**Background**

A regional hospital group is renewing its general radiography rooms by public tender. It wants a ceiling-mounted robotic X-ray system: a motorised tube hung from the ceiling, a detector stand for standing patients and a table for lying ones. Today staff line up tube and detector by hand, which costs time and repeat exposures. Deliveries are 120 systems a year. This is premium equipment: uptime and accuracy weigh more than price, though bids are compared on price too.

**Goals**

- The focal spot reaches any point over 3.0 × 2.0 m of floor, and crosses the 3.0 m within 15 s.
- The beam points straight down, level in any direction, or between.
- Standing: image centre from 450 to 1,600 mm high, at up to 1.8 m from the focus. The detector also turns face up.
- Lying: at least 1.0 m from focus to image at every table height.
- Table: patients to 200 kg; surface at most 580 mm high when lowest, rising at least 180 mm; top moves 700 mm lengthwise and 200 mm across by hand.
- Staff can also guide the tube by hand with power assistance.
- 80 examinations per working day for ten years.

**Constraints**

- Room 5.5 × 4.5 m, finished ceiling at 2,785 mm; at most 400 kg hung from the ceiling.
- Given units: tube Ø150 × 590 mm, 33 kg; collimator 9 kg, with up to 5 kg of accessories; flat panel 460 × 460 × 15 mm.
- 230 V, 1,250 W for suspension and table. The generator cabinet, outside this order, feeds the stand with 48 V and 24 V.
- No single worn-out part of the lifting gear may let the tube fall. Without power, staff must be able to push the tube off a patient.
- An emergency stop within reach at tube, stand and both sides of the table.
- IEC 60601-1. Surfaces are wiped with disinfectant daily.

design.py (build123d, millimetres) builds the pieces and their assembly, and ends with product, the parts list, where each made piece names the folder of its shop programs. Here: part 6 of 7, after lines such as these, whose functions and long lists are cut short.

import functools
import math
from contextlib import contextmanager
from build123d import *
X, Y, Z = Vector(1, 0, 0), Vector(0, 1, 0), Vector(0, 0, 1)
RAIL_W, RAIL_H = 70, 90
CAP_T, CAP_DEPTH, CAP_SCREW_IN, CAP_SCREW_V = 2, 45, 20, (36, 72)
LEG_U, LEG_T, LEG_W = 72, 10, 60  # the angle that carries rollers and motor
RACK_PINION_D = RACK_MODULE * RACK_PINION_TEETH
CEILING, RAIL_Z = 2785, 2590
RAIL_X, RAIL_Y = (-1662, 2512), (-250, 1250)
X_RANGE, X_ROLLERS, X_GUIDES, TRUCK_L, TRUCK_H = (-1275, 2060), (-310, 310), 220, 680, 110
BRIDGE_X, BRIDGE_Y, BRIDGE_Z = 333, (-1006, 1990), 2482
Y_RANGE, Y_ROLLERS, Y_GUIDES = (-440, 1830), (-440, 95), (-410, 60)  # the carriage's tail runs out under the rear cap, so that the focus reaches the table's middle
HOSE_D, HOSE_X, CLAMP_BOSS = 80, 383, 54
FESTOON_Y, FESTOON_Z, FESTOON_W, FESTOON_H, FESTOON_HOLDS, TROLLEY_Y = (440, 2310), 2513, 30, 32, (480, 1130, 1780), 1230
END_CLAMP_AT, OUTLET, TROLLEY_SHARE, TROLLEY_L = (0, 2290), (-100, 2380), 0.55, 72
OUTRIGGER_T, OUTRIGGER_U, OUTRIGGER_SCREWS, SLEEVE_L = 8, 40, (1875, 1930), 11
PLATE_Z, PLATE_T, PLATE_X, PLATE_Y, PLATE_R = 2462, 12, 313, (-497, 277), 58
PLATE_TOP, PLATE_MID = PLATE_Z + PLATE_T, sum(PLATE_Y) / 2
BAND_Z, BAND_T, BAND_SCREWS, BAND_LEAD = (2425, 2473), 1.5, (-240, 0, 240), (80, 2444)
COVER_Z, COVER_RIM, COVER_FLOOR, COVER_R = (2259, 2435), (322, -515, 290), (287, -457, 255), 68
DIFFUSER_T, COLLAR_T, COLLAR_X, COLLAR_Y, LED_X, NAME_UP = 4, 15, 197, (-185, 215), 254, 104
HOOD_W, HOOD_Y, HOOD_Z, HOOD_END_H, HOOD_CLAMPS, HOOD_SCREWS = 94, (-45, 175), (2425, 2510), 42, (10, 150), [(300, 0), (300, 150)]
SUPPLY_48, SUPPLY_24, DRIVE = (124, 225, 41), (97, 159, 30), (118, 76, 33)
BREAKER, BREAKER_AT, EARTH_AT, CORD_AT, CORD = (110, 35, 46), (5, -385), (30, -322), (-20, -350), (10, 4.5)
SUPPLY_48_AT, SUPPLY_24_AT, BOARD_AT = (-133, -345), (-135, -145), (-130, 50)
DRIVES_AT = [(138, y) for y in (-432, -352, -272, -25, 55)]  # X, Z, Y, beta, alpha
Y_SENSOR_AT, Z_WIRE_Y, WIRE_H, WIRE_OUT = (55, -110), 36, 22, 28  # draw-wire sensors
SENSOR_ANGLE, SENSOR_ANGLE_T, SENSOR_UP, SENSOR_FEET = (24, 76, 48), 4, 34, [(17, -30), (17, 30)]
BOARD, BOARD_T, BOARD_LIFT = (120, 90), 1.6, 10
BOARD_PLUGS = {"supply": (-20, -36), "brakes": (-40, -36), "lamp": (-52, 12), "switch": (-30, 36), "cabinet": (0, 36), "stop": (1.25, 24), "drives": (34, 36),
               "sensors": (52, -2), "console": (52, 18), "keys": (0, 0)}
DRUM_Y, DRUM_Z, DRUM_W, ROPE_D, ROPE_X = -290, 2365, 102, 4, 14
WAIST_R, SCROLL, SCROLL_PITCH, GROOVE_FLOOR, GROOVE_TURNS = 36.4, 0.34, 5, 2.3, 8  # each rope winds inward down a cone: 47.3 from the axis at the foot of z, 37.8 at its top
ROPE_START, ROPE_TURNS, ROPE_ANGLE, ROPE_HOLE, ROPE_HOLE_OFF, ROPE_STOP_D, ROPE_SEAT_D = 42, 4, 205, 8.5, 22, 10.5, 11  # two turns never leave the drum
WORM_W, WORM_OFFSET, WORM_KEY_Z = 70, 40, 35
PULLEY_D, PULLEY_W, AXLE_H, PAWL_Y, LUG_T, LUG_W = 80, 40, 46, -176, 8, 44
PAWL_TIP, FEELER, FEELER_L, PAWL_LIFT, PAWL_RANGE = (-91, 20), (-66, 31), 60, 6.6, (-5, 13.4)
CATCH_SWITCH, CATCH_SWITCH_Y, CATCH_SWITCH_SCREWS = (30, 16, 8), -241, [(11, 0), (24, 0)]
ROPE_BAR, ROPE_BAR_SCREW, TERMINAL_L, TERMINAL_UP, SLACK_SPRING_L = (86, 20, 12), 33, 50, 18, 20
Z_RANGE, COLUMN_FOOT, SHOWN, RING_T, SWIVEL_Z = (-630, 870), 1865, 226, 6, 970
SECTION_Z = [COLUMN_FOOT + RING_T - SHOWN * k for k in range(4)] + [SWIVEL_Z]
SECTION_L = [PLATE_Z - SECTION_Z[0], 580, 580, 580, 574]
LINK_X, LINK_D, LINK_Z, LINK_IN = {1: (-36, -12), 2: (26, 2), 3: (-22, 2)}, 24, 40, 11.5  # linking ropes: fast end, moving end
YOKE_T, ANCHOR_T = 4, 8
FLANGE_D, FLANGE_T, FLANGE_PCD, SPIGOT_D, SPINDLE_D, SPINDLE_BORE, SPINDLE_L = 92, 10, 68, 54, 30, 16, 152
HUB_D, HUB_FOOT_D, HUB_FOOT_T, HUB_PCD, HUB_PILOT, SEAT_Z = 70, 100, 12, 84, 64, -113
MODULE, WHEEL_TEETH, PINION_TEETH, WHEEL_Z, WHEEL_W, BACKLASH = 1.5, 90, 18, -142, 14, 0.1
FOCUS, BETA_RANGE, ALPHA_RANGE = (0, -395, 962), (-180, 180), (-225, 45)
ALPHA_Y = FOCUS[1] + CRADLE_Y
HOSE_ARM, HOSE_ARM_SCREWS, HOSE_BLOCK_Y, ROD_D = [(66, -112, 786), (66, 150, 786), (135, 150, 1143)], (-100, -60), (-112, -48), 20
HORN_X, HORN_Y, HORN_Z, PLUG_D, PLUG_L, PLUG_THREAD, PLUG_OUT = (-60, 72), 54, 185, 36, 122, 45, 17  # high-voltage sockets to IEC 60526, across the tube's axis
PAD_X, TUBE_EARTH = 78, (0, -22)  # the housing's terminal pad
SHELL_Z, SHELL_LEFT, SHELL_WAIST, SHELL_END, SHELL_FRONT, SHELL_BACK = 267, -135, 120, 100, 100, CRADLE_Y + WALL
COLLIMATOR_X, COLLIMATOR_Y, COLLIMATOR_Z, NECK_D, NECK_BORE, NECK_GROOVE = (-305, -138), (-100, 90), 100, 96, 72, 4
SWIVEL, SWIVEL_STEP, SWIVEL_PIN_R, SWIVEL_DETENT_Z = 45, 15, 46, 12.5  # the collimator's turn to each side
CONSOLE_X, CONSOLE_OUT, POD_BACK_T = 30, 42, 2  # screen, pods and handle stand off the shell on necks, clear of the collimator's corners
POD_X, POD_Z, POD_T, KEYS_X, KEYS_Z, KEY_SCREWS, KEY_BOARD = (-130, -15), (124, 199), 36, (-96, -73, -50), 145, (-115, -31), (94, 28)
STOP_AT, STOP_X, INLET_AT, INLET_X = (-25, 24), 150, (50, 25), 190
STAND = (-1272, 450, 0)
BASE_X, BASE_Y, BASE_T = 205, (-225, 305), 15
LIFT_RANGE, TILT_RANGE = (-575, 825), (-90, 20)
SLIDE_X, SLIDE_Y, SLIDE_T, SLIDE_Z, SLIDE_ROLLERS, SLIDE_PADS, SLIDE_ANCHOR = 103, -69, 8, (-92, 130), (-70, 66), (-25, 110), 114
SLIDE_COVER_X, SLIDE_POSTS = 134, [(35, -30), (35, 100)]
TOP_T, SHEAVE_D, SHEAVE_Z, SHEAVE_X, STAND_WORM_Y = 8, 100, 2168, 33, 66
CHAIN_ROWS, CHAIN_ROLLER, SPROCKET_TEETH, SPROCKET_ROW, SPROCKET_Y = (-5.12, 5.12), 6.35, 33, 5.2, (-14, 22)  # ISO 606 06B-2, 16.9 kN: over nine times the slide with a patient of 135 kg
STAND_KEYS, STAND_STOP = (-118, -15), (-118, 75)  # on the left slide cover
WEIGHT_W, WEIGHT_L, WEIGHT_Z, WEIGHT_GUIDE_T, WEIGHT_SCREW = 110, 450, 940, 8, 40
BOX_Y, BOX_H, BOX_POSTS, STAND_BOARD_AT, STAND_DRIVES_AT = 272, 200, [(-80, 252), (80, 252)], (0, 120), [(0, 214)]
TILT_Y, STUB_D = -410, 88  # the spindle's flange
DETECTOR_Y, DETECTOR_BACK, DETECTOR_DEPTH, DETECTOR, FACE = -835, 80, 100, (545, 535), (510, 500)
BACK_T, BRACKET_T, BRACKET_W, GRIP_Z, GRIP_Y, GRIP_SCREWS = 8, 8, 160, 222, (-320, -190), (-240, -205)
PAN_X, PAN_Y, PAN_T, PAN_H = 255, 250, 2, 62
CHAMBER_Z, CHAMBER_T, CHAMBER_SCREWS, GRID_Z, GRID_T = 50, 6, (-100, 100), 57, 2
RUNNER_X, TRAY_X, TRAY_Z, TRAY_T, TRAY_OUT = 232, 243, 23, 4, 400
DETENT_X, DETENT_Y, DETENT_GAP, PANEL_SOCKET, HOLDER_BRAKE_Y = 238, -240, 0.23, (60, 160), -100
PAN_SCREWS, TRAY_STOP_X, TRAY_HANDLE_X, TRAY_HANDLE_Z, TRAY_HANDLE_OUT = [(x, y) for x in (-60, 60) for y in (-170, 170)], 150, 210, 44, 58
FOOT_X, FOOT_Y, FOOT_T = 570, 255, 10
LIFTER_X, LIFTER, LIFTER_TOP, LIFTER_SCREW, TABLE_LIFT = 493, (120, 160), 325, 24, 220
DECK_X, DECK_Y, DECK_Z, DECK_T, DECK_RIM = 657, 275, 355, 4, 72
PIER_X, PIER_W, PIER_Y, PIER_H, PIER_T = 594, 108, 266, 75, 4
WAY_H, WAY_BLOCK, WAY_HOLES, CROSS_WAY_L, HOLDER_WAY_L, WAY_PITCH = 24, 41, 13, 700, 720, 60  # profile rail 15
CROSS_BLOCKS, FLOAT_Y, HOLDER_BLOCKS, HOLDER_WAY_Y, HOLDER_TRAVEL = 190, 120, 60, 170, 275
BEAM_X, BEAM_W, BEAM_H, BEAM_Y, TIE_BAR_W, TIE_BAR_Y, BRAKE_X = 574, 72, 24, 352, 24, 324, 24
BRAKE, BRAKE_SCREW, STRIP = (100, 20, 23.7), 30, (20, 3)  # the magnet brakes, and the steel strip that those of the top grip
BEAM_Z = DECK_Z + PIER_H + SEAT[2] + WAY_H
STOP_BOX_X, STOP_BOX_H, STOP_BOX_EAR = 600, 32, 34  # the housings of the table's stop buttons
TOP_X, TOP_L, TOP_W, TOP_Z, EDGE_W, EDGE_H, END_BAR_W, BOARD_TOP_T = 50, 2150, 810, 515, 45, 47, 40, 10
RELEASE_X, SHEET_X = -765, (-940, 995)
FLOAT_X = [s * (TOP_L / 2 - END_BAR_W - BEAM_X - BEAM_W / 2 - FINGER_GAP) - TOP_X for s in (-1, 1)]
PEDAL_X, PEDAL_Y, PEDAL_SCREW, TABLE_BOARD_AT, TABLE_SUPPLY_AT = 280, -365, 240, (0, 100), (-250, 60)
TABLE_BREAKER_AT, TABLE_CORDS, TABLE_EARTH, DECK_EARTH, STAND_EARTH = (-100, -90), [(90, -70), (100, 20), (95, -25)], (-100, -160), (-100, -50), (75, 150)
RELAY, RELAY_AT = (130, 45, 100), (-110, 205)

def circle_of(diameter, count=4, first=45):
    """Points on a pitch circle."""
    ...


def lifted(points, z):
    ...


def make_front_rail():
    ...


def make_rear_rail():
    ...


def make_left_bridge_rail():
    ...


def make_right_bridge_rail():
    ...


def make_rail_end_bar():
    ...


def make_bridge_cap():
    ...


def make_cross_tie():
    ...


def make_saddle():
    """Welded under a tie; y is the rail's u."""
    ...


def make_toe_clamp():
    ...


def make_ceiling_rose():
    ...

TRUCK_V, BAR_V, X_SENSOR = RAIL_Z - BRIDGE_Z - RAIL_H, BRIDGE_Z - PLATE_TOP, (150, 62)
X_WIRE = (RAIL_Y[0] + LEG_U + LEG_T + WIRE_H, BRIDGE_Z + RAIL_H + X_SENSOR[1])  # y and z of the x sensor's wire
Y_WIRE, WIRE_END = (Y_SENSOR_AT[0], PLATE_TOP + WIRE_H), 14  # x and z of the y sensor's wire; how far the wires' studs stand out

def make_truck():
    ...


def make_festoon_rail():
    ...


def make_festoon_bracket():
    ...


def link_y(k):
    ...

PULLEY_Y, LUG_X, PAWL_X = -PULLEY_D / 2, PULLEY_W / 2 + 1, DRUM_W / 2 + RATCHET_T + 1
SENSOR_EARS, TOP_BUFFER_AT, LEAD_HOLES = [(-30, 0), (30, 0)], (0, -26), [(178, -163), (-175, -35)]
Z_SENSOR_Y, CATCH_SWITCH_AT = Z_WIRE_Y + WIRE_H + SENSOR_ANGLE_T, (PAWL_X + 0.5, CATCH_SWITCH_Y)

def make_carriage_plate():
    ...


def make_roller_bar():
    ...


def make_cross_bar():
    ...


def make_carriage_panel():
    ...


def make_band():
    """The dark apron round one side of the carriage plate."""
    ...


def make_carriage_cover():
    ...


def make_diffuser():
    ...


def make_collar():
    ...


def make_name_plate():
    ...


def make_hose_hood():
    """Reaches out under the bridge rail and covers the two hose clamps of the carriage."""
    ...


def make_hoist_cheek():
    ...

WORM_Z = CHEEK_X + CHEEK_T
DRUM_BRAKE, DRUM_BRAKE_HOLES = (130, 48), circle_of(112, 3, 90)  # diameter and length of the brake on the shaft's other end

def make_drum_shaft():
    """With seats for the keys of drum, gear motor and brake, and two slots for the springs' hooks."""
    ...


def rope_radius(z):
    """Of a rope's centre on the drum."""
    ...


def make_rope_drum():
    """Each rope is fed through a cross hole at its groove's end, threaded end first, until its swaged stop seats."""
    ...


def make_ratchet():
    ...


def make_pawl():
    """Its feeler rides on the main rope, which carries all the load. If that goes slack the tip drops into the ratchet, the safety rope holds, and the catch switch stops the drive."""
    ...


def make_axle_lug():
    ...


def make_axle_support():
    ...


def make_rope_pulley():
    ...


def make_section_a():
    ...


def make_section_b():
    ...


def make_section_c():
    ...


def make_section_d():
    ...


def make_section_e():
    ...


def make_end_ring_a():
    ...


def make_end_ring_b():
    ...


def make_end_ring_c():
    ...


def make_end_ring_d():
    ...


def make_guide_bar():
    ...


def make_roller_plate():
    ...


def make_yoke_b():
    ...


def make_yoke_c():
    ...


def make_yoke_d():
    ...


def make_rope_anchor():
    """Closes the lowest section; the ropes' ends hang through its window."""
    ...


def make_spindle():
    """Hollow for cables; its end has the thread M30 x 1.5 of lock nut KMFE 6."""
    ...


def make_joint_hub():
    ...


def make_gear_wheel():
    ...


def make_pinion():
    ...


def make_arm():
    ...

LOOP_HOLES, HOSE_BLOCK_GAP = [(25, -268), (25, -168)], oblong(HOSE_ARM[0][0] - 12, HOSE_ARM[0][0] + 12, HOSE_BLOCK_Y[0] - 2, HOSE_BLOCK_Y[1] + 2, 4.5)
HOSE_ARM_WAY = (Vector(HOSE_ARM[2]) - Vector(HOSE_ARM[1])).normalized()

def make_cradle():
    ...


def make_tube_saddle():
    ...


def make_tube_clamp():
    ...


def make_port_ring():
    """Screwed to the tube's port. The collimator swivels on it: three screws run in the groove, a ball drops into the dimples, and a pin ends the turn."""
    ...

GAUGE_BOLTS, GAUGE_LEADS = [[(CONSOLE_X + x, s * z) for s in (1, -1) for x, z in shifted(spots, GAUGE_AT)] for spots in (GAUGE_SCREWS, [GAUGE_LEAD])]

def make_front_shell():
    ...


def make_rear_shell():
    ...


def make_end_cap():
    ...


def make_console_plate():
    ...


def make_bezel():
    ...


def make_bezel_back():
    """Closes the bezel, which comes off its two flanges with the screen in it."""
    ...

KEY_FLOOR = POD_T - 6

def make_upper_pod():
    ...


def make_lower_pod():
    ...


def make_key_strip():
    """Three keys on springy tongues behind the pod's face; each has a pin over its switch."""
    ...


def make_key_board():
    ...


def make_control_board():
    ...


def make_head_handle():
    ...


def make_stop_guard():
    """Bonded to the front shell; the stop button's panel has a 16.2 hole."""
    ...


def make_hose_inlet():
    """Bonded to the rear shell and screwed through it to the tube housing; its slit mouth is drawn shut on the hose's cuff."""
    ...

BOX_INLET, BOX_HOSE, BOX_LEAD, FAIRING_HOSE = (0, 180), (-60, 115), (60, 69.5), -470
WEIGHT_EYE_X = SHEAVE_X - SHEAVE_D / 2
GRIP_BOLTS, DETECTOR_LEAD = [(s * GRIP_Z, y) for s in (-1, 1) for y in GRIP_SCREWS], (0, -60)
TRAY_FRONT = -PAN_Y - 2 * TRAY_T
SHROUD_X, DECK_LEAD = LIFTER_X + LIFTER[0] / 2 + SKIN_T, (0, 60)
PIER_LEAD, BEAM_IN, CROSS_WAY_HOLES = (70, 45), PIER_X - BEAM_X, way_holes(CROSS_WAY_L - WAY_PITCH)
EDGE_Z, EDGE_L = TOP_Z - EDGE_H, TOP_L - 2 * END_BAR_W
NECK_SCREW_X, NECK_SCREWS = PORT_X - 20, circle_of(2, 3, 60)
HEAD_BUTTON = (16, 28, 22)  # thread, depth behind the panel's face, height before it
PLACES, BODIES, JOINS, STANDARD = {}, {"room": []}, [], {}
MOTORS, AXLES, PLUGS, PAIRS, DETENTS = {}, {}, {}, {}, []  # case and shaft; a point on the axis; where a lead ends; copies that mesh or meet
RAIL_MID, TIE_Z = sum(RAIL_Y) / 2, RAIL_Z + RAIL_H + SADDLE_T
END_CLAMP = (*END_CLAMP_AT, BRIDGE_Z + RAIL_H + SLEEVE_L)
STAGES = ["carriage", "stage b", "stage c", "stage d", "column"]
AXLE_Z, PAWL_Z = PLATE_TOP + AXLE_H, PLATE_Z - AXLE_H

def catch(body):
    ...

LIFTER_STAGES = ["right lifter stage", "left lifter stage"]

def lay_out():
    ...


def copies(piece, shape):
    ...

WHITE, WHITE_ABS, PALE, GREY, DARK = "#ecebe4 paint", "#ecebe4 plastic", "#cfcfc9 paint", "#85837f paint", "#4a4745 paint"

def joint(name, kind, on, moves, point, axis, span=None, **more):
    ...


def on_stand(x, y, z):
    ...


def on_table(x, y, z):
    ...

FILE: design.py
def joints():
    return [
        # Every driven move is hold-to-run, from the keys or pedals: at the top of z the head's end cap comes near the carriage cover
        joint("x", "slide", "room", "bridge", (0, RAIL_MID, RAIL_Z), X, X_RANGE, after={"z": Z_RANGE[1]}),  # no latch: the controller raises the head before it passes over the detector
        joint("y", "slide", "bridge", "carriage", (0, 0, BRIDGE_Z), Y, Y_RANGE),
        joint("z", "slide", "carriage", "column", (0, 0, SECTION_Z[0]), Z, Z_RANGE),
        joint("beta", "hinge", "column", "arm", (0, 0, SWIVEL_Z + SEAT_Z / 2), Z, BETA_RANGE),
        joint("alpha", "hinge", "arm", "head", (0, ALPHA_Y - SEAT_Z / 2, FOCUS[2]), Y, ALPHA_RANGE),
        joint("swivel", "hinge", "head", "collimator", (NECK_SCREW_X, *FOCUS[1:]), X, (-SWIVEL, SWIVEL), holds_by=catch("collimator")),
        *[joint(STAGES[k], "slide", "carriage", STAGES[k], (0, 0, SECTION_Z[k - 1]), Z, [end * k / 4 for end in Z_RANGE]) for k in (1, 2, 3)],
        joint("x pinion", "hinge", "bridge", "x pinion", AXLES["x pinion"], Y),
        joint("y pinion", "hinge", "carriage", "y pinion", AXLES["y pinion"], X),
        joint("beta pinion", "hinge", "arm", "beta pinion", AXLES["beta pinion"], Z),
        joint("alpha pinion", "hinge", "arm", "alpha pinion", AXLES["alpha pinion"], Y),
        joint("drum", "hinge", "carriage", "drum", (0, DRUM_Y, DRUM_Z), X),
        joint("pulley", "hinge", "carriage", "pulley", (0, PULLEY_Y, AXLE_Z), X),
        joint("pawl", "hinge", "carriage", "pawl", (PAWL_X - 5, PAWL_Y, PAWL_Z), X, PAWL_RANGE, holds_by="load"),
        joint("trolley", "slide", "bridge", "trolley", (HOSE_X, TROLLEY_Y, FESTOON_Z), Y, [end * TROLLEY_SHARE for end in Y_RANGE]),
        joint("lift", "slide", "room", "slide", on_stand(0, 0, FOCUS[2]), Z, LIFT_RANGE),
        joint("tilt", "hinge", "slide", "detector", on_stand(0, TILT_Y + SEAT_Z / 2, FOCUS[2]), Y, TILT_RANGE),
        joint("tilt pinion", "hinge", "detector", "tilt pinion", AXLES["tilt pinion"], Y),
        joint("sprocket", "hinge", "room", "sprocket", on_stand(SHEAVE_X, STAND_WORM_Y + WORM_W / 2, SHEAVE_Z), Y),
        joint("weight", "slide", "room", "weight", on_stand(0, 0, WEIGHT_Z), Z, [-end for end in LIFT_RANGE[::-1]]),
        joint("stand tray", "slide", "detector", "stand tray", on_stand(DETECTOR_BACK + BACK_T + TRAY_Z, DETECTOR_Y, FOCUS[2]), -Y, (0, TRAY_OUT), holds_by=catch("detector")),
        joint("table", "slide", "room", "deck", on_table(-LIFTER_X, 0, LIFTER_TOP), Z, (0, TABLE_LIFT)),
        *[joint(name, "slide", "room", name, on_table(s * LIFTER_X, 0, LIFTER_TOP), Z, (0, TABLE_LIFT / 2)) for s, name in zip((1, -1), LIFTER_STAGES)],
        # Bar brakes hold the next three joints whenever they have no current; they are drawn released, 0.3 to 2.1 off their steel
        joint("float y", "slide", "deck", "beams", on_table(0, 0, BEAM_Z), Y, (-FLOAT_Y, FLOAT_Y)),
        joint("float x", "slide", "beams", "top", on_table(0, 0, BEAM_Z + BEAM_H / 2), X, FLOAT_X),
        joint("holder", "slide", "deck", "holder", on_table(0, 0, DECK_Z + WAY_H), X, (-HOLDER_TRAVEL, HOLDER_TRAVEL)),
        joint("table tray", "slide", "holder", "table tray", on_table(0, 0, DECK_Z + WAY_H + TRAY_Z), -Y, (0, TRAY_OUT), holds_by=catch("holder")),
        joint("stand grid", "slide", "detector", "stand grid", on_stand(DETECTOR_BACK + BACK_T + GRID_Z, DETECTOR_Y, FOCUS[2]), -Y, (0, 2 * PAN_Y), comes_out=True),
        joint("table grid", "slide", "holder", "table grid", on_table(0, 0, DECK_Z + WAY_H + GRID_Z), -Y, (0, 2 * PAN_Y), comes_out=True),
        *[joint(ball["name"], "slide", ball["on"], ball["name"], ball["at"], ball["axis"], (0, 1)) for ball in DETENTS],
    ]


def limbs():
    return [{"name": f"key {3 * n + k + 1}", "of": f"Key strip-{n + 1}", "box": [[x - 8.5, -8.5, -4], [x + 8.5, 9.5, 6]], "at": list((place * Pos(x, 9.5, -0.5)).position), "axis": list(X), "range": [0, 3.9]}
            for n, place in enumerate(PLACES["Key strip"]) for k, x in enumerate(KEYS_X)]


def stops():
    ends = [("x", X_RANGE, zip(PAIRS["x rollers"][::-1], PAIRS["x buffers"])), ("y", Y_RANGE, zip(PAIRS["y rollers"], PAIRS["y buffers"])),
            ("z", Z_RANGE, [(PAIRS["plate e"], "End ring d-1"), ("Rope anchor-1", PAIRS["top buffer"])]), ("lift", LIFT_RANGE, zip(PAIRS["lift rollers"], PAIRS["lift stops"])),
            ("float y", (-FLOAT_Y, FLOAT_Y), zip(PAIRS["cross blocks"], PAIRS["cross stops"])), ("holder", (-HOLDER_TRAVEL, HOLDER_TRAVEL), [("Holder pan-2", f"Holder buffer-{n}") for n in (1, 2)]),
            ("float x", FLOAT_X, [(f"Top end bar-{n}", f"End buffer-{4 * n - 2}") for n in (1, 2)]),
            ("swivel", (-SWIVEL, SWIVEL), [("Collimator-1", "Swivel pin-1")] * 2), ("trolley", [Y_RANGE[1] * TROLLEY_SHARE], [("Hose trolley-1", PAIRS["trolley stops"][1])]),
            ("stand tray", [TRAY_OUT], [PAIRS["stand tray"]]), ("table tray", [TRAY_OUT], [PAIRS["table tray"]])]
    return [{"joint": name, "at": end, "between": list(pair)} for name, span, pairs in ends for end, pair in zip(span, pairs)]


def couples():
    gears, per_mm = WHEEL_TEETH / PINION_TEETH, 360 / math.pi
    ropes = [*[(STAGES[k], STAGES[k + 1] if k < 3 else "z", k / (k + 1)) for k in (3, 2, 1)], ("drum", "z", per_mm / (2 * rope_radius(ROPE_X + ROPE_D))), ("pulley", "z", per_mm / PULLEY_D),
             ("weight", "lift", -1), ("sprocket", "lift", -per_mm / SHEAVE_D), ("trolley", "y", TROLLEY_SHARE)]  # the drum turns by its mean radius, and the hose drags its trolley at no fixed ratio
    return [
        *[{"follows": f"{axis} pinion", "drive": axis, "ratio": round(s * per_mm / RACK_PINION_D, 6), "between": [PAIRS[axis], rack], "unit": True} for axis, s, rack in (("x", -1, "Long rack-1"), ("y", 1, "Short rack-1"))],
        *[{"follows": f"{axis} pinion", "drive": axis, "ratio": s * gears, "between": PAIRS[axis]} for axis, s in (("beta", 1), ("alpha", -1), ("tilt", 1))],
        *[{"follows": name, "drive": "table", "ratio": 0.5, "between": [f"Lifter sleeve-{n}", f"Lifter ram-{n}"], "unit": True} for n, name in enumerate(LIFTER_STAGES, 1)],
        *[{"follows": follower, "drive": drive, "ratio": round(ratio, 6), "cable": True} for follower, drive, ratio in ropes],
    ]


def drives():
    # x, y: 0.32 N m x 25 x 0.73 on a pitch radius of 22.5, within the drives' current limit; z: 1.27 N m x 60 x 0.6 on 47 at most, beside the springs' 840 N; beta, alpha, tilt: 0.32 N m x 43 x 5 x 0.73
    ratings = {"x": (260, 780, 250), "y": (260, 780, 250), "z": (970, 2800, 120), "beta": (50, 140, 25), "alpha": (50, 140, 25), "tilt": (50, 140, 10), "lift": (910, 2700, 80), "table": (6000, 6000, 10)}
    return [{"joint": name, "by": MOTORS[name], "rated": rated, "peak": peak, "speed": speed, "brake": True} for name, (rated, peak, speed) in ratings.items()]


def hanging(d, finish, *stretches):
    """A hose through stretches (body, point, ...); a point may carry its direction as three more figures."""
    spots = [(stretch[0], p) for stretch in stretches for p in stretch[1:]]
    through = []
    for (_, before), (body, p), (_, after) in zip(spots[:1] + spots, spots, spots[1:] + spots[-1:]):
        way = Vector(*p[3:]) if len(p) > 3 else (Vector(*after[:3]) - Vector(*p[:3])).normalized() if before is p else (Vector(*p[:3]) - Vector(*before[:3])).normalized() + (
            Vector() if after is p else (Vector(*after[:3]) - Vector(*p[:3])).normalized())
        through.append([body, [round(c, 1) for c in p[:3]], [round(c, 3) for c in way.normalized()]])
    return {"d": d, "finish": finish, "through": through}


def laid(d, finish, *stretches):
    """A lead laid straight from corner to corner, with bends of three diameters' radius."""
    spots = [(stretch[0], Vector(*p)) for stretch in stretches for p in stretch[1:]]
    runs = []
    for (first, a), (second, b) in zip(spots, spots[1:]):
        way, trim = (b - a).normalized(), min(3 * d, 0.45 * (b - a).length)
        runs += [(first, (*(a + way * trim * bool(runs)), *way)), (second, (*(b - way * trim * (b is not spots[-1][1])), *way))]
    return hanging(d, finish, *runs)


def joined(*leads):
    """Stretches of one cable, end to end."""
    return {**next(lead for lead in leads if "d" in lead), "through": [p for lead in leads for p in lead["through"]]}


def within(hose, start, end, shift=(0, 0, 0)):
    """The stretch inside a hose, between its points nearest to start and end, off its centre by shift."""
    first, last = (min(range(len(hose["through"])), key=lambda k: math.dist(hose["through"][k][1], p)) for p in (start, end))
    s = 1 if last > first else -1
    return {"through": [[body, [round(a + b, 1) for a, b in zip(p, shift)], [s * c for c in way]] for body, p, way in (hose["through"][k] for k in range(first, last + s, s))]}


def wrapped(centre, radius, angles, x):
    """Points of a rope round a wheel whose axis lies along x."""
    turns = [(math.radians(a), math.copysign(1, angles[-1] - angles[0])) for a in angles]
    return [(x, centre[0] + radius * math.cos(t), centre[1] + radius * math.sin(t), 0, -s * math.sin(t), s * math.cos(t)) for t, s in turns]

def ropes():
    anchor, found = SWIVEL_Z + SECTION_L[4] + ANCHOR_T, []
    for s, y in zip((-1, 1), CHAIN_ROWS):
        def wound(angle):
            u = ROPE_START + SCROLL_PITCH * ((angle - ROPE_ANGLE) / 360 - ROPE_TURNS)
            return wrapped((DRUM_Y, DRUM_Z), rope_radius(u), (angle, angle - 1), s * u)[0]
        x, turns = s * ROPE_X, [wound(angle) for angle in range(ROPE_ANGLE + 360 * ROPE_TURNS, 164, -40)]
        hole, pulley = [(s * ROPE_START, DRUM_Y + u, DRUM_Z - ROPE_HOLE_OFF) for u in (18, 0)], wrapped((PULLEY_Y, AXLE_Z), PULLEY_D / 2, (120, 90, 60, 30, 0), x)
        found += [hanging(ROPE_D, "steel", ("drum", turns[-1]), ("carriage", wound(120), *pulley[:2]), ("pulley", pulley[2]), ("carriage", *pulley[3:]), ("column", (x, 0, anchor + TERMINAL_UP + 35, 0, 0, -1))),
                  hanging(ROPE_D, "steel", ("drum", *turns)), laid(ROPE_D, "steel", ("drum", hole[1], turns[0][:3])), laid(ROPE_STOP_D, "steel", ("drum", *hole))]
        row = [(STAND[0] + SHEAVE_X + u, STAND[1] + y, z, du, 0, dz) for _, u, z, _, du, dz in wrapped((0, SHEAVE_Z), SHEAVE_D / 2, range(0, 181, 30), 0)]
        found.append(hanging(6, "steel", ("slide", (*on_stand(SHEAVE_X + SHEAVE_D / 2, y, FOCUS[2] + SLIDE_ANCHOR + 28), 0, 0, 1)), ("room", *row[:3]), ("sprocket", row[3]), ("room", *row[4:]),
                             ("weight", (*on_stand(WEIGHT_EYE_X, y, WEIGHT_Z + WEIGHT_L + 26), 0, 0, -1))))  # one row of the stand's duplex chain, without its links
    for k, (fast, moving) in LINK_X.items():  # linking ropes: each section hangs in a loop between its neighbours
        y, z, tops = link_y(k), SECTION_Z[k] + LINK_Z, [SECTION_Z[n] + SECTION_L[n] for n in (k - 1, k + 1)]
        loop = [((fast + moving) / 2 + u, y, w, du, 0, dw) for _, u, w, _, du, dw in wrapped((0, z), LINK_D / 2, range(180, 361, 45)[::1 if fast < moving else -1], 0)]
        found.append(hanging(1.5, "steel", (STAGES[k - 1], (fast, y, tops[0] + (YOKE_T if k > 1 else PLATE_T) - 20, 0, 0, -1)), (STAGES[k], *loop), (STAGES[k + 1], (moving, y, tops[1], 0, 0, 1))))
    return found + [
        laid(0.8, "steel", ("bridge", (X_SENSOR[0] + WIRE_OUT, *X_WIRE)), ("room", (RAIL_X[1] + CAP_T - WIRE_END, *X_WIRE))),
        laid(0.8, "steel", ("carriage", (Y_WIRE[0], Y_SENSOR_AT[1] + WIRE_OUT, Y_WIRE[1])), ("bridge", (Y_WIRE[0], BRIDGE_Y[1] + CAP_T - WIRE_END, Y_WIRE[1]))),
        laid(0.8, "steel", ("carriage", (0, Z_WIRE_Y, PLATE_TOP + SENSOR_UP - WIRE_OUT)), ("column", (0, Z_WIRE_Y, anchor + WIRE_END))),
    ]


@functools.cache
def main_hose():
    """A corrugated hose, drawn smooth"""
    clamp = Vector(HOSE_ARM[2]) + HOSE_ARM_WAY * CLAMP_BOSS
    inlet, hood, along = (FOCUS[1] + INLET_AT[0], FOCUS[2] + INLET_AT[1]), HOOD_Z[1] - 2 - CLAMP_BOSS, (0, 1, 0)
    return hanging(
        HOSE_D, WHITE_ABS, ("head", (INLET_X - 45, *inlet, 1, 0, 0), (INLET_X, *inlet, 1, 0, 0)),
        ("arm", (275, -300, 900), (285, -255, 760), (300, -160, 700), (310, -60, 750), (262, 10, 870), (185, 30, 1010), (150, 50, 1130), (clamp.X, clamp.Y - 15, clamp.Z, *along), (clamp.X, clamp.Y + 15, clamp.Z, *along), (105, 330, 1095)),
        ("column", (130, 400, 950), (225, 380, 875), (365, 270, 950), (450, 160, 1080), (460, 85, 1250)), ("stage c", (438, 20, 1511), (423, -20, 1759)),
        ("carriage", (412, -50, 1998), (400, -75, 2228), (388, -80, 2380), (HOSE_X, HOOD_CLAMPS[0] - 15, hood, *along), (HOSE_X, HOOD_CLAMPS[1] + 30, hood, *along), (HOSE_X, 323, 2410), (HOSE_X, 451, 2291), (HOSE_X, 590, 2150)),
        ("trolley", (HOSE_X, 773, 2110), (HOSE_X, 981, 2237), (HOSE_X, 1100, 2400), *[(HOSE_X, TROLLEY_Y + y, FESTOON_Z - 5 - CLAMP_BOSS, *along) for y in (-15, 15)], (HOSE_X, 1440, 2385), (370, 1520, 2176), (280, 1660, 2060)),
        ("bridge", (200, 1880, 2080), (55, 2150, 2170), AT_BRIDGE, *[(END_CLAMP[0], END_CLAMP[1] + y, END_CLAMP[2] - CLAMP_BOSS, *along) for y in (-15, 15)], (70, 2390, 2440), (75, 2395, 2180), (10, 2380, 1829), (-80, 2380, 1540, -1, 0, 0)),
        ("room", (-180, 2380, 1932), (-278, 2380, 2325), (-322, 2380, 2520), (-270, 2380, 2625), (-160, 2380, 2660), (*OUTLET, CEILING - 45, 0, 0, 1), (*OUTLET, CEILING, 0, 0, 1)))


AT_CEILING, AT_HEAD, AT_BRIDGE = (*OUTLET, CEILING), (INLET_X, FOCUS[1] + INLET_AT[0], FOCUS[2] + INLET_AT[1]), (15, 2190, 2420)
HOOD_FRONT, HOOD_REAR = [(HOSE_X, y, HOOD_Z[1] - CLAMP_BOSS) for y in HOOD_CLAMPS]


def terminal(place, size, x, z=PLATE_TOP):
    """A point on the terminals of a supply or drive."""
    return place[0] + x, place[1] + size[1] / 2 - 11 * (size[1] > size[0]) - 10, z + size[2]


def jumper(d, finish, body, start, end, z, *between):
    """From terminal to terminal, at height z."""
    return laid(d, finish, (body, start, *[(*p[:2], z) for p in (start, *between, end)], end))


POWER, SIGNAL, MOTOR_LEAD, EARTH = "black rubber", "grey rubber", "#d9731a plastic", "#9fb82a plastic"


def breaker_pins(place, z):
    """Mains in, mains out and earth."""
    return [(place[0] + x, place[1] + y, z + BREAKER[2] - 16) for x, y in ((-32, -6), (32, 0), (-32, 11))]


def gripped(clamp, z, way):
    """The straight stretch of a cord through its clamp."""
    return [(clamp[0] + way * x, clamp[1] + CORD[0], z + CORD[1]) for x in (-30, 30)]


def to_lug(name, body, start, z):
    """An earth wire from a terminal, at height z, to an earth lug."""
    end, out = PLUGS[f"{name} earth"]
    return laid(3, EARTH, (body, start, (*start[:2], z), (*out[:2], z), out, end))


def drive_pin(n, x):
    return terminal(DRIVES_AT[n], DRIVE, x)


def board_pin(plug, place=BOARD_AT, z=PLATE_TOP):
    """The mouth of a control board's plug."""
    return place[0] + BOARD_PLUGS[plug][0], place[1] + BOARD_PLUGS[plug][1], z + BOARD_LIFT + 12


LEAD_Z, ACROSS, AISLE = 2532, [(-120, 103), (100, 103)], [(125, -20), (125, LEAD_HOLES[0][1])]


def to_hose(d, finish, start, n, *between):
    """From a terminal down through the carriage plate and out through the band; n is its place in the bundle."""
    (u, v), (x, y), (out, low), high = circle_of(16, 7, 30)[n], LEAD_HOLES[0], BAND_LEAD, LEAD_Z + 6 + 3 * n
    return laid(d, finish, ("carriage", start, *[(*p[:2], high) for p in (start, *between, (x + u, y + v))], (x + u, y + v, low + 6), (245 + u, y + 35, low + 6), (245 + u, out + u, low + v), (HOSE_X - 30, out + u, low + v)))


def carriage_leads():
    (y, low), (right, left), high, hose = BAND_LEAD, LEAD_HOLES, LEAD_Z, main_hose()
    s24, s48 = [[terminal(place, size, x) for x in (-25, 0, 25)] for place, size in ((SUPPLY_24_AT, SUPPLY_24), (SUPPLY_48_AT, SUPPLY_48))]
    mains, fused, earth = breaker_pins(BREAKER_AT, PLATE_TOP)
    x_plug, y_plug, z_plug = PLUGS["x pinion"], PLUGS["y pinion"], PLUGS["drum"]
    rail_top, over, truck, round_truck = BRIDGE_Z + RAIL_H + 4, END_CLAMP[2] + OUTRIGGER_T + 4, RAIL_Y[1] - LEG_U - LEG_T - 8, TRUCK_L / 2 + 12
    z_sensor, switch = (0, Z_WIRE_Y, PLATE_TOP + SENSOR_UP + 22), (CATCH_SWITCH_AT[0] + CATCH_SWITCH[0], CATCH_SWITCH_Y, PLATE_Z - 4)
    return [
        joined(within(hose, AT_CEILING, HOOD_REAR, (-18, 0, -12)),
               laid(7, POWER, ("carriage", (HOSE_X - 30, y, low), (190, y, low), (190, 150, low), (left[0], 150, low), (*left, low), (*left, high), (-75, -120, high), (CORD_AT[0] - 40, CORD_AT[1] + CORD[0], high),
                                 *gripped(CORD_AT, PLATE_TOP, 1), (CORD_AT[0] + 36, CORD_AT[1], high), (*mains[:2], high), mains))),  # mains and earth
        jumper(7, POWER, "carriage", fused, s24[0], high + 10, (-85, -300)), to_lug("carriage", "carriage", earth, high - 6),
        joined(to_hose(7, SIGNAL, board_pin("cabinet"), 6, *ACROSS, *AISLE), within(hose, HOOD_REAR, AT_CEILING, (18, 0, -12))),  # system cable
        joined(to_hose(6, MOTOR_LEAD, drive_pin(0, 30), 0, (185, -360)), within(hose, HOOD_REAR, AT_BRIDGE, (-18, 0, 12)),
               laid(6, MOTOR_LEAD, ("bridge", (0, 2200, 2520), (0, 2200, over), (80, 2200, over), (278, 1960, over), (278, 1845, over), (300, 1800, rail_top), (300, 1300, rail_top), (round_truck, 1280, rail_top),
                                    (round_truck, truck, rail_top), (300, truck, 2600), (x_plug[0] - 40, truck, 2600), (x_plug[0] - 40, *x_plug[1:]), x_plug))),  # x motor, with the lines of the x sensor
        laid(4, SIGNAL, ("bridge", (X_SENSOR[0], RAIL_Y[0] + LEG_U + LEG_T + 44, 2634), (X_SENSOR[0], -100, 2634), (300, -60, rail_top), (300, truck - 40, rail_top), (300, truck, 2600))),
        jumper(7, POWER, "carriage", s24[1], s48[0], high + 8), jumper(7, POWER, "carriage", s48[2], drive_pin(0, -35), high + 18, (-80, -410)),
        *[jumper(7, POWER, "carriage", drive_pin(n, -22), drive_pin(n + 1, -35), high) for n in range(4)],
        jumper(5, POWER, "carriage", s24[2], board_pin("supply"), high + 8), jumper(5, SIGNAL, "carriage", board_pin("drives"), drive_pin(4, 4), high),
        *[jumper(5, SIGNAL, "carriage", drive_pin(n + 1, -8), drive_pin(n, 4), high - 4) for n in range(4)],  # CAN and both channels of safe torque off, from drive to drive
        laid(6, MOTOR_LEAD, ("carriage", drive_pin(2, 20), *lifted([drive_pin(2, 20)[:2], (148, -200), (148, y_plug[1] + 25), (y_plug[0], y_plug[1] + 25)], y_plug[2]), y_plug)),
        laid(6, MOTOR_LEAD, ("carriage", drive_pin(1, 30), (*drive_pin(1, 30)[:2], high), (*right, high), (*right, low + 6), (250, -180, low + 6), (250, -160, 2335), (*z_plug[:2], 2335), z_plug)),
        jumper(4, SIGNAL, "carriage", board_pin("sensors"), z_sensor, high + 16), jumper(4, SIGNAL, "carriage", z_sensor, (*Y_SENSOR_AT, PLATE_TOP + 44), high + 24),
        laid(3, SIGNAL, ("carriage", board_pin("switch"), (*board_pin("switch")[:2], 2520), (left[0] - 6, left[1], 2520), (left[0] - 6, left[1], low + 6), (-150, -140, low + 6), (125, -140, low + 6), (125, *switch[1:]), switch)),
        laid(4, POWER, ("carriage", board_pin("brakes"), (*board_pin("brakes")[:2], 2508), (left[0] + 10, left[1] - 2, 2508), (left[0] + 10, left[1] - 2, low), (-WORM_Z - 24, DRUM_Y, low),
                        (-WORM_Z - 24, DRUM_Y, DRUM_Z + DRUM_BRAKE[0] / 2))),  # brake of the drum shaft
        *[laid(3, POWER, ("carriage", board_pin("lamp"), (*board_pin("lamp")[:2], 2516), (left[0] + 5, left[1] + 5, 2516), (left[0] + 5, left[1] + 5, 2430), (-190, 160, 2400), (s * (LED_X - 12), 160, 2400),
                          (s * LED_X, 160, COVER_Z[0] + 5))) for s in (-1, 1)],
    ]


def head_leads():
    def head(*points):
        return ("head", *[tuple(Vector(FOCUS) + Vector(*p)) for p in points])

    def fed(lead, *source):
        """A lead in the head, run on through the hose to a terminal on the carriage, or to the ceiling."""
        _, y, z = Vector(*lead["through"][0][1]) - Vector(AT_HEAD)
        hose = within(main_hose(), HOOD_FRONT if source else AT_CEILING, AT_HEAD, (0, y, z))
        return joined(*[to_hose(lead["d"], lead["finish"], *source)] if source else [], hose, lead)
    alpha, beta, inlet, face, behind = PLUGS["alpha pinion"], PLUGS["beta pinion"], INLET_X - 45, -SHELL_FRONT, ALPHA_Y + SPINDLE_L + 3.5
    rear, front = [(*p, 1100) for p in LOOP_HOLES[::-1]]
    loop = hanging(10, WHITE_ABS, ("arm", (*rear, 0, 0, 1), (*rear[:2], 1128, 0, 0, 1), (rear[0], (rear[1] + front[1]) / 2, 1176, 0, -1, 0), (*front[:2], 1128, 0, 0, -1), (*front, 0, 0, -1)))
    screen, pod, elbow, tube_earth = face - CONSOLE_OUT - 14, face - CONSOLE_OUT - KEY_FLOOR + 6 + BOARD_T, HORN_X[1] + PLUG_OUT, PLUGS["tube earth"]

    def collimator(*points):
        return ("collimator", *head(*points)[1:])

    def to_collimator(d, finish, y, z):
        """With a loop that lets it swivel."""
        return laid(d, finish, head((inlet, y, 8), (110, y, 8), (110, 8, 8), (96, -24, z), (58, -66, z), (0, -84, z), (-70, -78, z), (-100, -82, z)), collimator((-124, -68, 1.6 * z), (-124, -math.sqrt(NECK_D ** 2 / 4 - z * z), z)))
    return [
        *[fed(laid(16, PALE, head((inlet, 48, 25 + s * 10), (elbow + 1, HORN_Y - 2, 25 + s * 10), (elbow, HORN_Y, s * (HORN_Z - 24))))) for s in (-1, 1)],  # high voltage
        fed(laid(7, POWER, head((inlet, 30, 25), (100, 30, 25), (PAD_X, 28, 25)))),  # anode motor and thermal switch
        fed(laid(6, SIGNAL, head((inlet, 28, 14), (102, 28, 14), (98, -22, 5), (62, -66, 0), (24, -86, 0), (0, -84, 0), (0, screen, 0))), board_pin("console"), 1, *ACROSS, *AISLE),  # touch computer
        *[laid(3, SIGNAL, head((u, screen, s * 6), (u, -84, s * 6), (-73 - u, -86, s * 30), (-73 - u, -86, s * 120), (x + u, -84, s * 135), (x + u, -84, z), *end))
          for s, (x, z) in zip((1, -1), GAUGE_LEADS) for u, end in ((-2, [(x - 2, pod + 14, z), (CONSOLE_X + KEYS_X[1], pod, s * KEYS_Z)]), (2, [(x + 2, face - 8, z), (x + 6, face - 16, z)]))],  # key boards, force sensors
        fed(laid(5, SIGNAL, head((inlet, 28, 36), (104, 28, 36), (104, *STOP_AT), (STOP_X - HEAD_BUTTON[1], *STOP_AT))), board_pin("stop"), 2, *ACROSS, *AISLE),  # stop button, both channels
        fed(to_collimator(5, POWER, 38, -25), terminal(SUPPLY_24_AT, SUPPLY_24, 32), 3, (-70, -135), (100, -135)),
        fed(to_collimator(3, SIGNAL, 34, -18), board_pin("keys"), 3, *ACROSS, *AISLE),  # contact edge, through the collimator
        laid(3, SIGNAL, collimator(*[(COLLIMATOR_X[0] + x, COLLIMATOR_Y[1] + y, 0) for x, y in ((-4, -6), (-4, 6), (20, 6), (20, 0))])),
        fed(laid(3, EARTH, head((inlet, 64, 34), (100, 68, 35)), ("head", *PLUGS["cradle earth"][::-1]))),
        fed(laid(3, EARTH, head((inlet, 42, 4), (104, 42, 4), (102, 42, TUBE_EARTH[1])), ("head", *tube_earth[::-1]))),
        loop,  # sleeves the alpha motor's lead
        fed(joined(laid(5, MOTOR_LEAD, head((inlet, 62, 20), (100, 64, 14), (62, 68, 3), (25, 76, 3), (3, 81, 2), (3, 120, -3)), ("arm", (3, behind, FOCUS[2] - 3), (3, behind, 1055), (*rear[:2], 1078), (*rear[:2], 1095))),
                   within(loop, rear, front), laid(5, MOTOR_LEAD, ("arm", (*front[:2], 1095), (*front[:2], alpha[2] - 3), (alpha[0] + 8, alpha[1], alpha[2] - 3)))), drive_pin(4, 20), 4, *AISLE),
        fed(laid(5, MOTOR_LEAD, head((inlet, 62, 12), (100, 64, 6), (62, 68, -3), (25, 76, -3), (-3, 81, -2), (-3, 120, 3)), ("arm", (-3, behind, FOCUS[2] + 3), (-3, behind, beta[2]), beta)), drive_pin(3, 20), 5, *AISLE),
    ]


UNDER_TRAY = 14
TO_PANEL = [(*PANEL_SOCKET, UNDER_TRAY), (*PANEL_SOCKET, TRAY_Z + TRAY_T)]  # its loop under the tray is long enough for the tray's way
TO_CHAMBER = [(3, PAN_Y + 10, UNDER_TRAY), (3, PAN_Y + 10, CHAMBER_Z + 3), (3, 220, CHAMBER_Z + 3)]


def stand_leads():
    def slide(body, *points):
        return (body, *[on_stand(x, y, FOCUS[2] + z) for x, y, z in points])

    def board(plug):
        return on_stand(*board_pin(plug, STAND_BOARD_AT, BASE_T))

    def run(d, finish, start, end, z):
        return jumper(d, finish, "room", start, end, z)

    def into_slide(plug, x, *onward):
        """From the board through hose, fairing, tilt spindle and arm tube."""
        behind, z = TILT_Y - SPINDLE_L - 20, x / 3
        return joined(run(4, SIGNAL, board(plug), (outlet[0] + x, outlet[1], top - 30), 120), within(hose, outlet, mouth, (x, 0, 0)),
                      laid(4, SIGNAL, slide("detector", (x, FAIRING_HOSE, -150), (x, FAIRING_HOSE, -105), (x, behind, -105), (0, behind, z)), slide("slide", (0, TILT_Y, z), (0, STAND_KEYS[0], z), (-70, STAND_KEYS[0], z), *onward)))

    def into_holder(d, start, y, z, *onward):
        """From the box through hose, fairing and pan."""
        return joined(run(d, SIGNAL, start, (outlet[0], outlet[1] + y, top - 30), 90 + z), within(hose, outlet, mouth, (0, y, 0)),
                      laid(d, SIGNAL, slide("detector", (0, FAIRING_HOSE + y, -150), (0, FAIRING_HOSE + y, -115), (0, -620, z - 115), (30, DETECTOR_Y + DETECTOR_LEAD[1], z), held(z, DETECTOR_LEAD[1], UNDER_TRAY)), *onward))

    def held(x, y, z):
        return DETECTOR_BACK + BACK_T + z, DETECTOR_Y + y, x
    tilt, lift, lug, top = PLUGS["tilt pinion"], PLUGS["sprocket"], PLUGS["stand earth"], BASE_T + BOX_H
    drive = [terminal(on_stand(*STAND_DRIVES_AT[0], 0), DRIVE, x, BASE_T) for x in (-30, 0, 15, 30)]
    inlet, outlet, riser, feed, mouth = on_stand(*BOX_INLET, top - 20), on_stand(*BOX_HOSE, top - 20), on_stand(*BOX_LEAD, 120), (-1725, 1240, CEILING), on_stand(0, FAIRING_HOSE, FOCUS[2] - 205)
    conduit = hanging(45, "#55555c plastic", ("room", (*feed, 0, 0, -1), (-1715, 1235, 2590), (-1640, 1180, 1990), (-1520, 1120, 1100), (-1390, 900, 560), (*inlet[:2], top + 60, 0, 0, -1), (*inlet, 0, 0, -1)))
    slack = [(-70, 130, 440), (-145, 170, 550), (-235, 170, 450), (-250, 130, 210), (-215, 60, 100), (-150, 15, 260)]  # behind the column
    hose = hanging(35, WHITE_ABS, ("room", (*outlet, 0, 0, 1), (*outlet[:2], top + 40, 0, 0, 1), *[on_stand(*p) for p in slack]),
                   ("slide", on_stand(-130, -30, 480), on_stand(-85, -140, 590), on_stand(0, -270, 610), on_stand(0, -385, 650)), ("detector", (*mouth, 0, 0, 1), (*mouth[:2], FOCUS[2] - 150, 0, 0, 1)))
    return [
        conduit, hose,
        *[joined(within(conduit, feed, inlet, (x, y, 0)), run(d, finish, (inlet[0] + x, inlet[1] + y, top - 30), end, z))
          for d, finish, x, y, end, z in ((7, POWER, 8, 0, drive[1], 100), (6, POWER, -8, 0, board("supply"), 100), (7, SIGNAL, 0, -8, board("cabinet"), 70))],  # 48 V; 24 V; system cable
        joined(within(conduit, feed, inlet, (0, 8, 0)), laid(3, EARTH, ("room", (inlet[0], inlet[1] + 8, top - 30), (inlet[0], inlet[1] + 8, 130), (*lug[1][:2], 60), *lug[::-1]))),
        run(5, SIGNAL, board("drives"), drive[2], 80),
        into_slide("keys", -8, (-100, *STAND_KEYS), (-SLIDE_COVER_X, *STAND_KEYS)), into_slide("stop", 8, (-80, *STAND_STOP), (HEAD_BUTTON[1] - SLIDE_COVER_X, *STAND_STOP)),
        laid(7, PALE, ("room", drive[3], (*drive[3][:2], 100), riser, (*riser[:2], lift[2] - 30), (riser[0] + 5, *lift[1:]), lift)),
        joined(run(6, MOTOR_LEAD, drive[0], (outlet[0], outlet[1] + 4, top - 30), 110), within(hose, outlet, mouth, (0, 4, 0)),
               laid(6, MOTOR_LEAD, (*slide("detector", (0, FAIRING_HOSE + 4, -150), (0, FAIRING_HOSE, -90), (58, FAIRING_HOSE, -40), (58, FAIRING_HOSE, 100), (0, FAIRING_HOSE, 150)), (tilt[0], tilt[1], tilt[2] + 20), tilt))),
        into_holder(6, board("lamp"), -4, -3, slide("stand tray", *[held(-x, y, z) for x, y, z in TO_PANEL])),
        joined(within(conduit, feed, inlet), into_holder(4, (*inlet[:2], top - 30), -10, 3, slide("detector", *[held(*p) for p in TO_CHAMBER]))),  # the chamber's own lead to the generator
    ]


def table_leads():
    def table(body, *points):
        return (body, *[on_table(*p) for p in points])

    def pin(plug, z=None):
        x, y, mouth = board_pin(plug, TABLE_BOARD_AT, FOOT_T)
        return x, y, z or mouth

    def relay(x, y, z=FOOT_T + RELAY[2] - 25):
        return RELAY_AT[0] + x, RELAY_AT[1] + y, z

    def held(body, *points):
        return table(body, *[(x, y, pan_z + z) for x, y, z in points])

    def from_duct(clamp, z):
        return (200, clamp[1] + CORD[0], 4), (170, clamp[1] + CORD[0], 15), *gripped(clamp, FOOT_T, -1), (clamp[0] - 36, clamp[1], z)

    def to_holder(x, y):
        """Up through the deck, with a loop for the lift and one for the holder's way."""
        u, v = DECK_LEAD[0] + x, DECK_LEAD[1] + y
        return table("room", (130 + x, v, 70)), table("deck", (u, v, 160), (u, v, DECK_Z + 12), (190 + x, y, DECK_Z + 12))
    supply = [on_table(*terminal(TABLE_SUPPLY_AT, SUPPLY_48, x, FOOT_T)) for x in (-36, -18, 0, 18, 36)]
    mains, fused, earth = [on_table(*p) for p in breaker_pins(TABLE_BREAKER_AT, FOOT_T)]
    pier, pan_z, lug, beam, inside = DECK_Z + PIER_H, DECK_Z + WAY_H, PLUGS["deck earth"], BEAM_Z - 4, PIER_X - PIER_W / 2 - 6
    return [
        *[laid(7, finish, table("room", *from_duct(clamp, 85)), ("room", (*end[:2], 85), end))
          for finish, clamp, end in zip((POWER, SIGNAL), TABLE_CORDS, (mains, on_table(*pin("cabinet"))))],  # from the floor duct: mains and earth; system cable
        jumper(7, POWER, "room", fused, supply[4], 70), to_lug("table", "room", earth, 60),
        laid(3, EARTH, ("room", earth, (*earth[:2], 300), on_table(-60, -130, 100)), ("deck", on_table(-40, -70, 140), (*lug[1][:2], 300), *lug[::-1])),
        jumper(5, POWER, "room", supply[3], on_table(*pin("supply")), 80), jumper(5, SIGNAL, "room", on_table(*pin("drives")), supply[2], 95, on_table(0, 165, 0)),
        jumper(7, SIGNAL, "room", on_table(*pin("stop")), on_table(*relay(38, 0)), 120),  # both loops into the safety relay, and its three contacts back
        *[laid(6, MOTOR_LEAD, ("room", start, (*start[:2], 110), on_table(s * 380, 0, 110), on_table(s * (LIFTER_X - LIFTER[0] / 2), 0, 110))) for s, start in zip((-1, 1), supply)],
        laid(4, SIGNAL, table("top", (RELEASE_X, -TOP_W / 2 - 3, EDGE_Z + EDGE_H / 2 - 11), (RELEASE_X, -TOP_W / 2 - 3, EDGE_Z - 18), (RELEASE_X, -350, EDGE_Z - 18)),
             table("beams", (-500, -350, EDGE_Z - 18), (-inside + 8, -300, beam), (-inside + 8, 20, beam)),
             table("deck", (-inside, PIER_LEAD[0] + 2, pier - 10), (-inside, PIER_LEAD[0] + 2, pier - PIER_LEAD[1]), (-PIER_X, PIER_LEAD[0] + 2, pier - PIER_LEAD[1]), (-PIER_X, -116, pier - PIER_LEAD[1]), (-PIER_X, -116, 342), (-350, -116, 342)),
             table("room", (-200, -110, 80), pin("switch", 280), pin("switch"))),  # release knob: a coiled cord that stretches to 1300, drawn straight
        laid(5, SIGNAL, table("room", (0, 40 - FOOT_Y, FOOT_T + 3), (0, -180, FOOT_T + 3), (0, 0, 60), pin("keys", 60), pin("keys"))),  # pedals
        laid(6, SIGNAL, table("room", pin("lamp"), pin("lamp", 280)), *to_holder(-3, 0), held("holder", (-2, DETECTOR_LEAD[1], -12), (-2, DETECTOR_LEAD[1], UNDER_TRAY)), held("table tray", *TO_PANEL)),  # flat panel
        laid(4, SIGNAL, table("room", *from_duct(TABLE_CORDS[2], 280)), *to_holder(4, 3), held("holder", (3, DETECTOR_LEAD[1] + 2, -12), (3, DETECTOR_LEAD[1] + 2, UNDER_TRAY), *TO_CHAMBER)),  # the chamber's own lead to the generator
        laid(4, POWER, table("room", pin("brakes"), pin("brakes", 280)), *to_holder(4, -3), held("holder", (20, DETECTOR_LEAD[1], -12), (20, HOLDER_BRAKE_Y + BRAKE[1] / 2, -12))),
        laid(3, POWER, held("holder", (3, HOLDER_BRAKE_Y + BRAKE[1] / 2, -12), (3, DETECTOR_LEAD[1] - 3, -12), (3, DETECTOR_LEAD[1] - 3, UNDER_TRAY)),
             held("table tray", (-60, 160, UNDER_TRAY), (-20, TRAY_FRONT + 20, UNDER_TRAY), (0, TRAY_FRONT - 3, UNDER_TRAY), (0, TRAY_FRONT - 3, TRAY_HANDLE_Z - 9))),  # the holder's brake lies in series with its button
        *[lead for s in (-1, 1) for lead in (
            laid(5, SIGNAL, table("room", relay(-38, s * 10), relay(-38, s * 10, 280), (s * 200, -130, 80)),
                 table("deck", (s * 350, -130, 337), (s * (PIER_X + 5), -120, 337), (s * (PIER_X + 5), -120, pier - PIER_LEAD[1] + 4), *[(s * x, -s * PIER_LEAD[0], z) for x, z in ((PIER_X + 5, pier - PIER_LEAD[1] + 4), (inside, pier - PIER_LEAD[1] + 4), (inside, pier + 12))]),
                 table("beams", (s * (inside - 16), -s * 120, beam), (s * (inside - 16), -s * 300, beam), (s * 500, -s * 350, EDGE_Z - 18)),
                 table("top", *[(TOP_X + s * STOP_BOX_X, -s * y, EDGE_Z + z) for y, z in ((350, -18), (TOP_W / 2 + 12, -18), (TOP_W / 2 + 12, 13))])),  # stop button, both channels: a coiled cord too
            laid(4, POWER, table("room", pin("brakes"), pin("brakes", 270 + s * 5), (s * 200, -120, 80)),
                 table("deck", (s * 350, -122, 342), (s * PIER_X, -122, 342), (s * PIER_X, -122, pier - PIER_LEAD[1]), *[(s * x, -s * PIER_LEAD[0] - 2, z) for x, z in ((PIER_X, pier - PIER_LEAD[1]), (inside, pier - PIER_LEAD[1]), (inside, pier + 12))],
                       (s * (BEAM_X + BRAKE_X), -s * PIER_LEAD[0], pier + 14), (s * (BEAM_X + BRAKE_X), -s * BRAKE[0] / 2, pier + 20))),  # brake of float y, with the core of float x
            laid(4, POWER, table("deck", (s * inside, -s * PIER_LEAD[0] - 2, pier), (s * (inside - 10), -s * 200, pier + 22)),
                 table("beams", (s * (inside - 10), 0, beam), (s * (inside - 10), s * 305, beam), (s * 90, s * 305, beam), (s * 70, s * 350, beam), (s * BRAKE[0] / 2, s * 353, BEAM_Z + BEAM_H / 2))))],
    ]


def cables():
    return ropes() + [main_hose()] + carriage_leads() + head_leads() + stand_leads() + table_leads()


if __name__ == "__main__":
    lay_out()
    assembly = Compound(children=[
        *copies("Ceiling rose", make_ceiling_rose()),  # Ceiling rose
        *copies("Cross tie", make_cross_tie()),  # Cross tie
        *copies("Saddle", make_saddle()),  # Saddle
        *copies("Front rail", make_front_rail()),  # Front rail
        *copies("Toe clamp", make_toe_clamp()),  # Toe clamp
        *copies("Rear rail", make_rear_rail()),  # Rear rail
        *copies("Truck", make_truck()),  # Truck
        *copies("Left bridge rail", make_left_bridge_rail()),  # Left bridge rail
        *copies("Right bridge rail", make_right_bridge_rail()),  # Right bridge rail
        *copies("Festoon rail", make_festoon_rail()),  # Festoon rail
        *copies("Festoon bracket", make_festoon_bracket()),  # Festoon bracket
        *copies("Rail end bar", make_rail_end_bar()),  # Rail end bar
        *copies("Carriage plate", make_carriage_plate()),  # Carriage plate
        *copies("Axle lug", make_axle_lug()),  # Axle lug
        *copies("Pawl", make_pawl()),  # Pawl
        *copies("Drum shaft", make_drum_shaft()),  # Drum shaft
        *copies("Rope drum", make_rope_drum()),  # Rope drum
        *copies("Ratchet", make_ratchet()),  # Ratchet
        *copies("Hoist cheek", make_hoist_cheek()),  # Hoist cheek
        *copies("Rope pulley", make_rope_pulley()),  # Rope pulley
        *copies("Axle support", make_axle_support()),  # Axle support
        *copies("Section e", make_section_e()),  # Section e
        *copies("Roller plate", make_roller_plate()),  # Roller plate
        *copies("Rope anchor", make_rope_anchor()),  # Rope anchor
        *copies("Section d", make_section_d()),  # Section d
        *copies("Guide bar", make_guide_bar()),  # Guide bar
        *copies("Yoke d", make_yoke_d()),  # Yoke d
        *copies("Section c", make_section_c()),  # Section c
        *copies("Yoke c", make_yoke_c()),  # Yoke c
        *copies("Section b", make_section_b()),  # Section b
        *copies("Yoke b", make_yoke_b()),  # Yoke b
        *copies("Section a", make_section_a()),  # Section a
        *copies("End ring a", make_end_ring_a()),  # End ring a
        *copies("End ring b", make_end_ring_b()),  # End ring b
        *copies("End ring c", make_end_ring_c()),  # End ring c
        *copies("End ring d", make_end_ring_d()),  # End ring d
        *copies("Control board", make_control_board()),  # Control board
        *copies("Roller bar", make_roller_bar()),  # Roller bar
        *copies("Cross bar", make_cross_bar()),  # Cross bar
        *copies("Carriage panel", make_carriage_panel()),  # Carriage panel

        *copies("Band", make_band()),  # Band
        *copies("Hose hood", make_hose_hood()),  # Hose hood
        *copies("Bridge cap", make_bridge_cap()),  # Bridge cap
        *copies("Carriage cover", make_carriage_cover()),  # Carriage cover
        *copies("Name plate", make_name_plate()),  # Name plate
        *copies("Diffuser", make_diffuser()),  # Diffuser
        *copies("Collar", make_collar()),  # Collar
        *copies("Spindle", make_spindle()),  # Spindle
        *copies("Arm", make_arm()),  # Arm
        *copies("Joint hub", make_joint_hub()),  # Joint hub
        *copies("Cradle", make_cradle()),  # Cradle
        *copies("Tube saddle", make_tube_saddle()),  # Tube saddle
        *copies("Tube clamp", make_tube_clamp()),  # Tube clamp
        *copies("Port ring", make_port_ring()),  # Port ring
        *copies("Rear shell", make_rear_shell()),  # Rear shell
        *copies("Hose inlet", make_hose_inlet()),  # Hose inlet
        *copies("Front shell", make_front_shell()),  # Front shell
        *copies("Stop guard", make_stop_guard()),  # Stop guard
        *copies("Console plate", make_console_plate()),  # Console plate
        *copies("Head handle", make_head_handle()),  # Head handle
        *copies("Upper pod", make_upper_pod()),  # Upper pod
        *copies("Key strip", make_key_strip()),  # Key strip
        *copies("Key board", make_key_board()),  # Key board
        *copies("Lower pod", make_lower_pod()),  # Lower pod
        *copies("Bezel back", make_bezel_back()),  # Bezel back
        *copies("Bezel", make_bezel()),  # Bezel
        *copies("End cap", make_end_cap()),  # End cap
        *copies("Gear wheel", make_gear_wheel()),  # Gear wheel
        *copies("Pinion", make_pinion()),  # Pinion
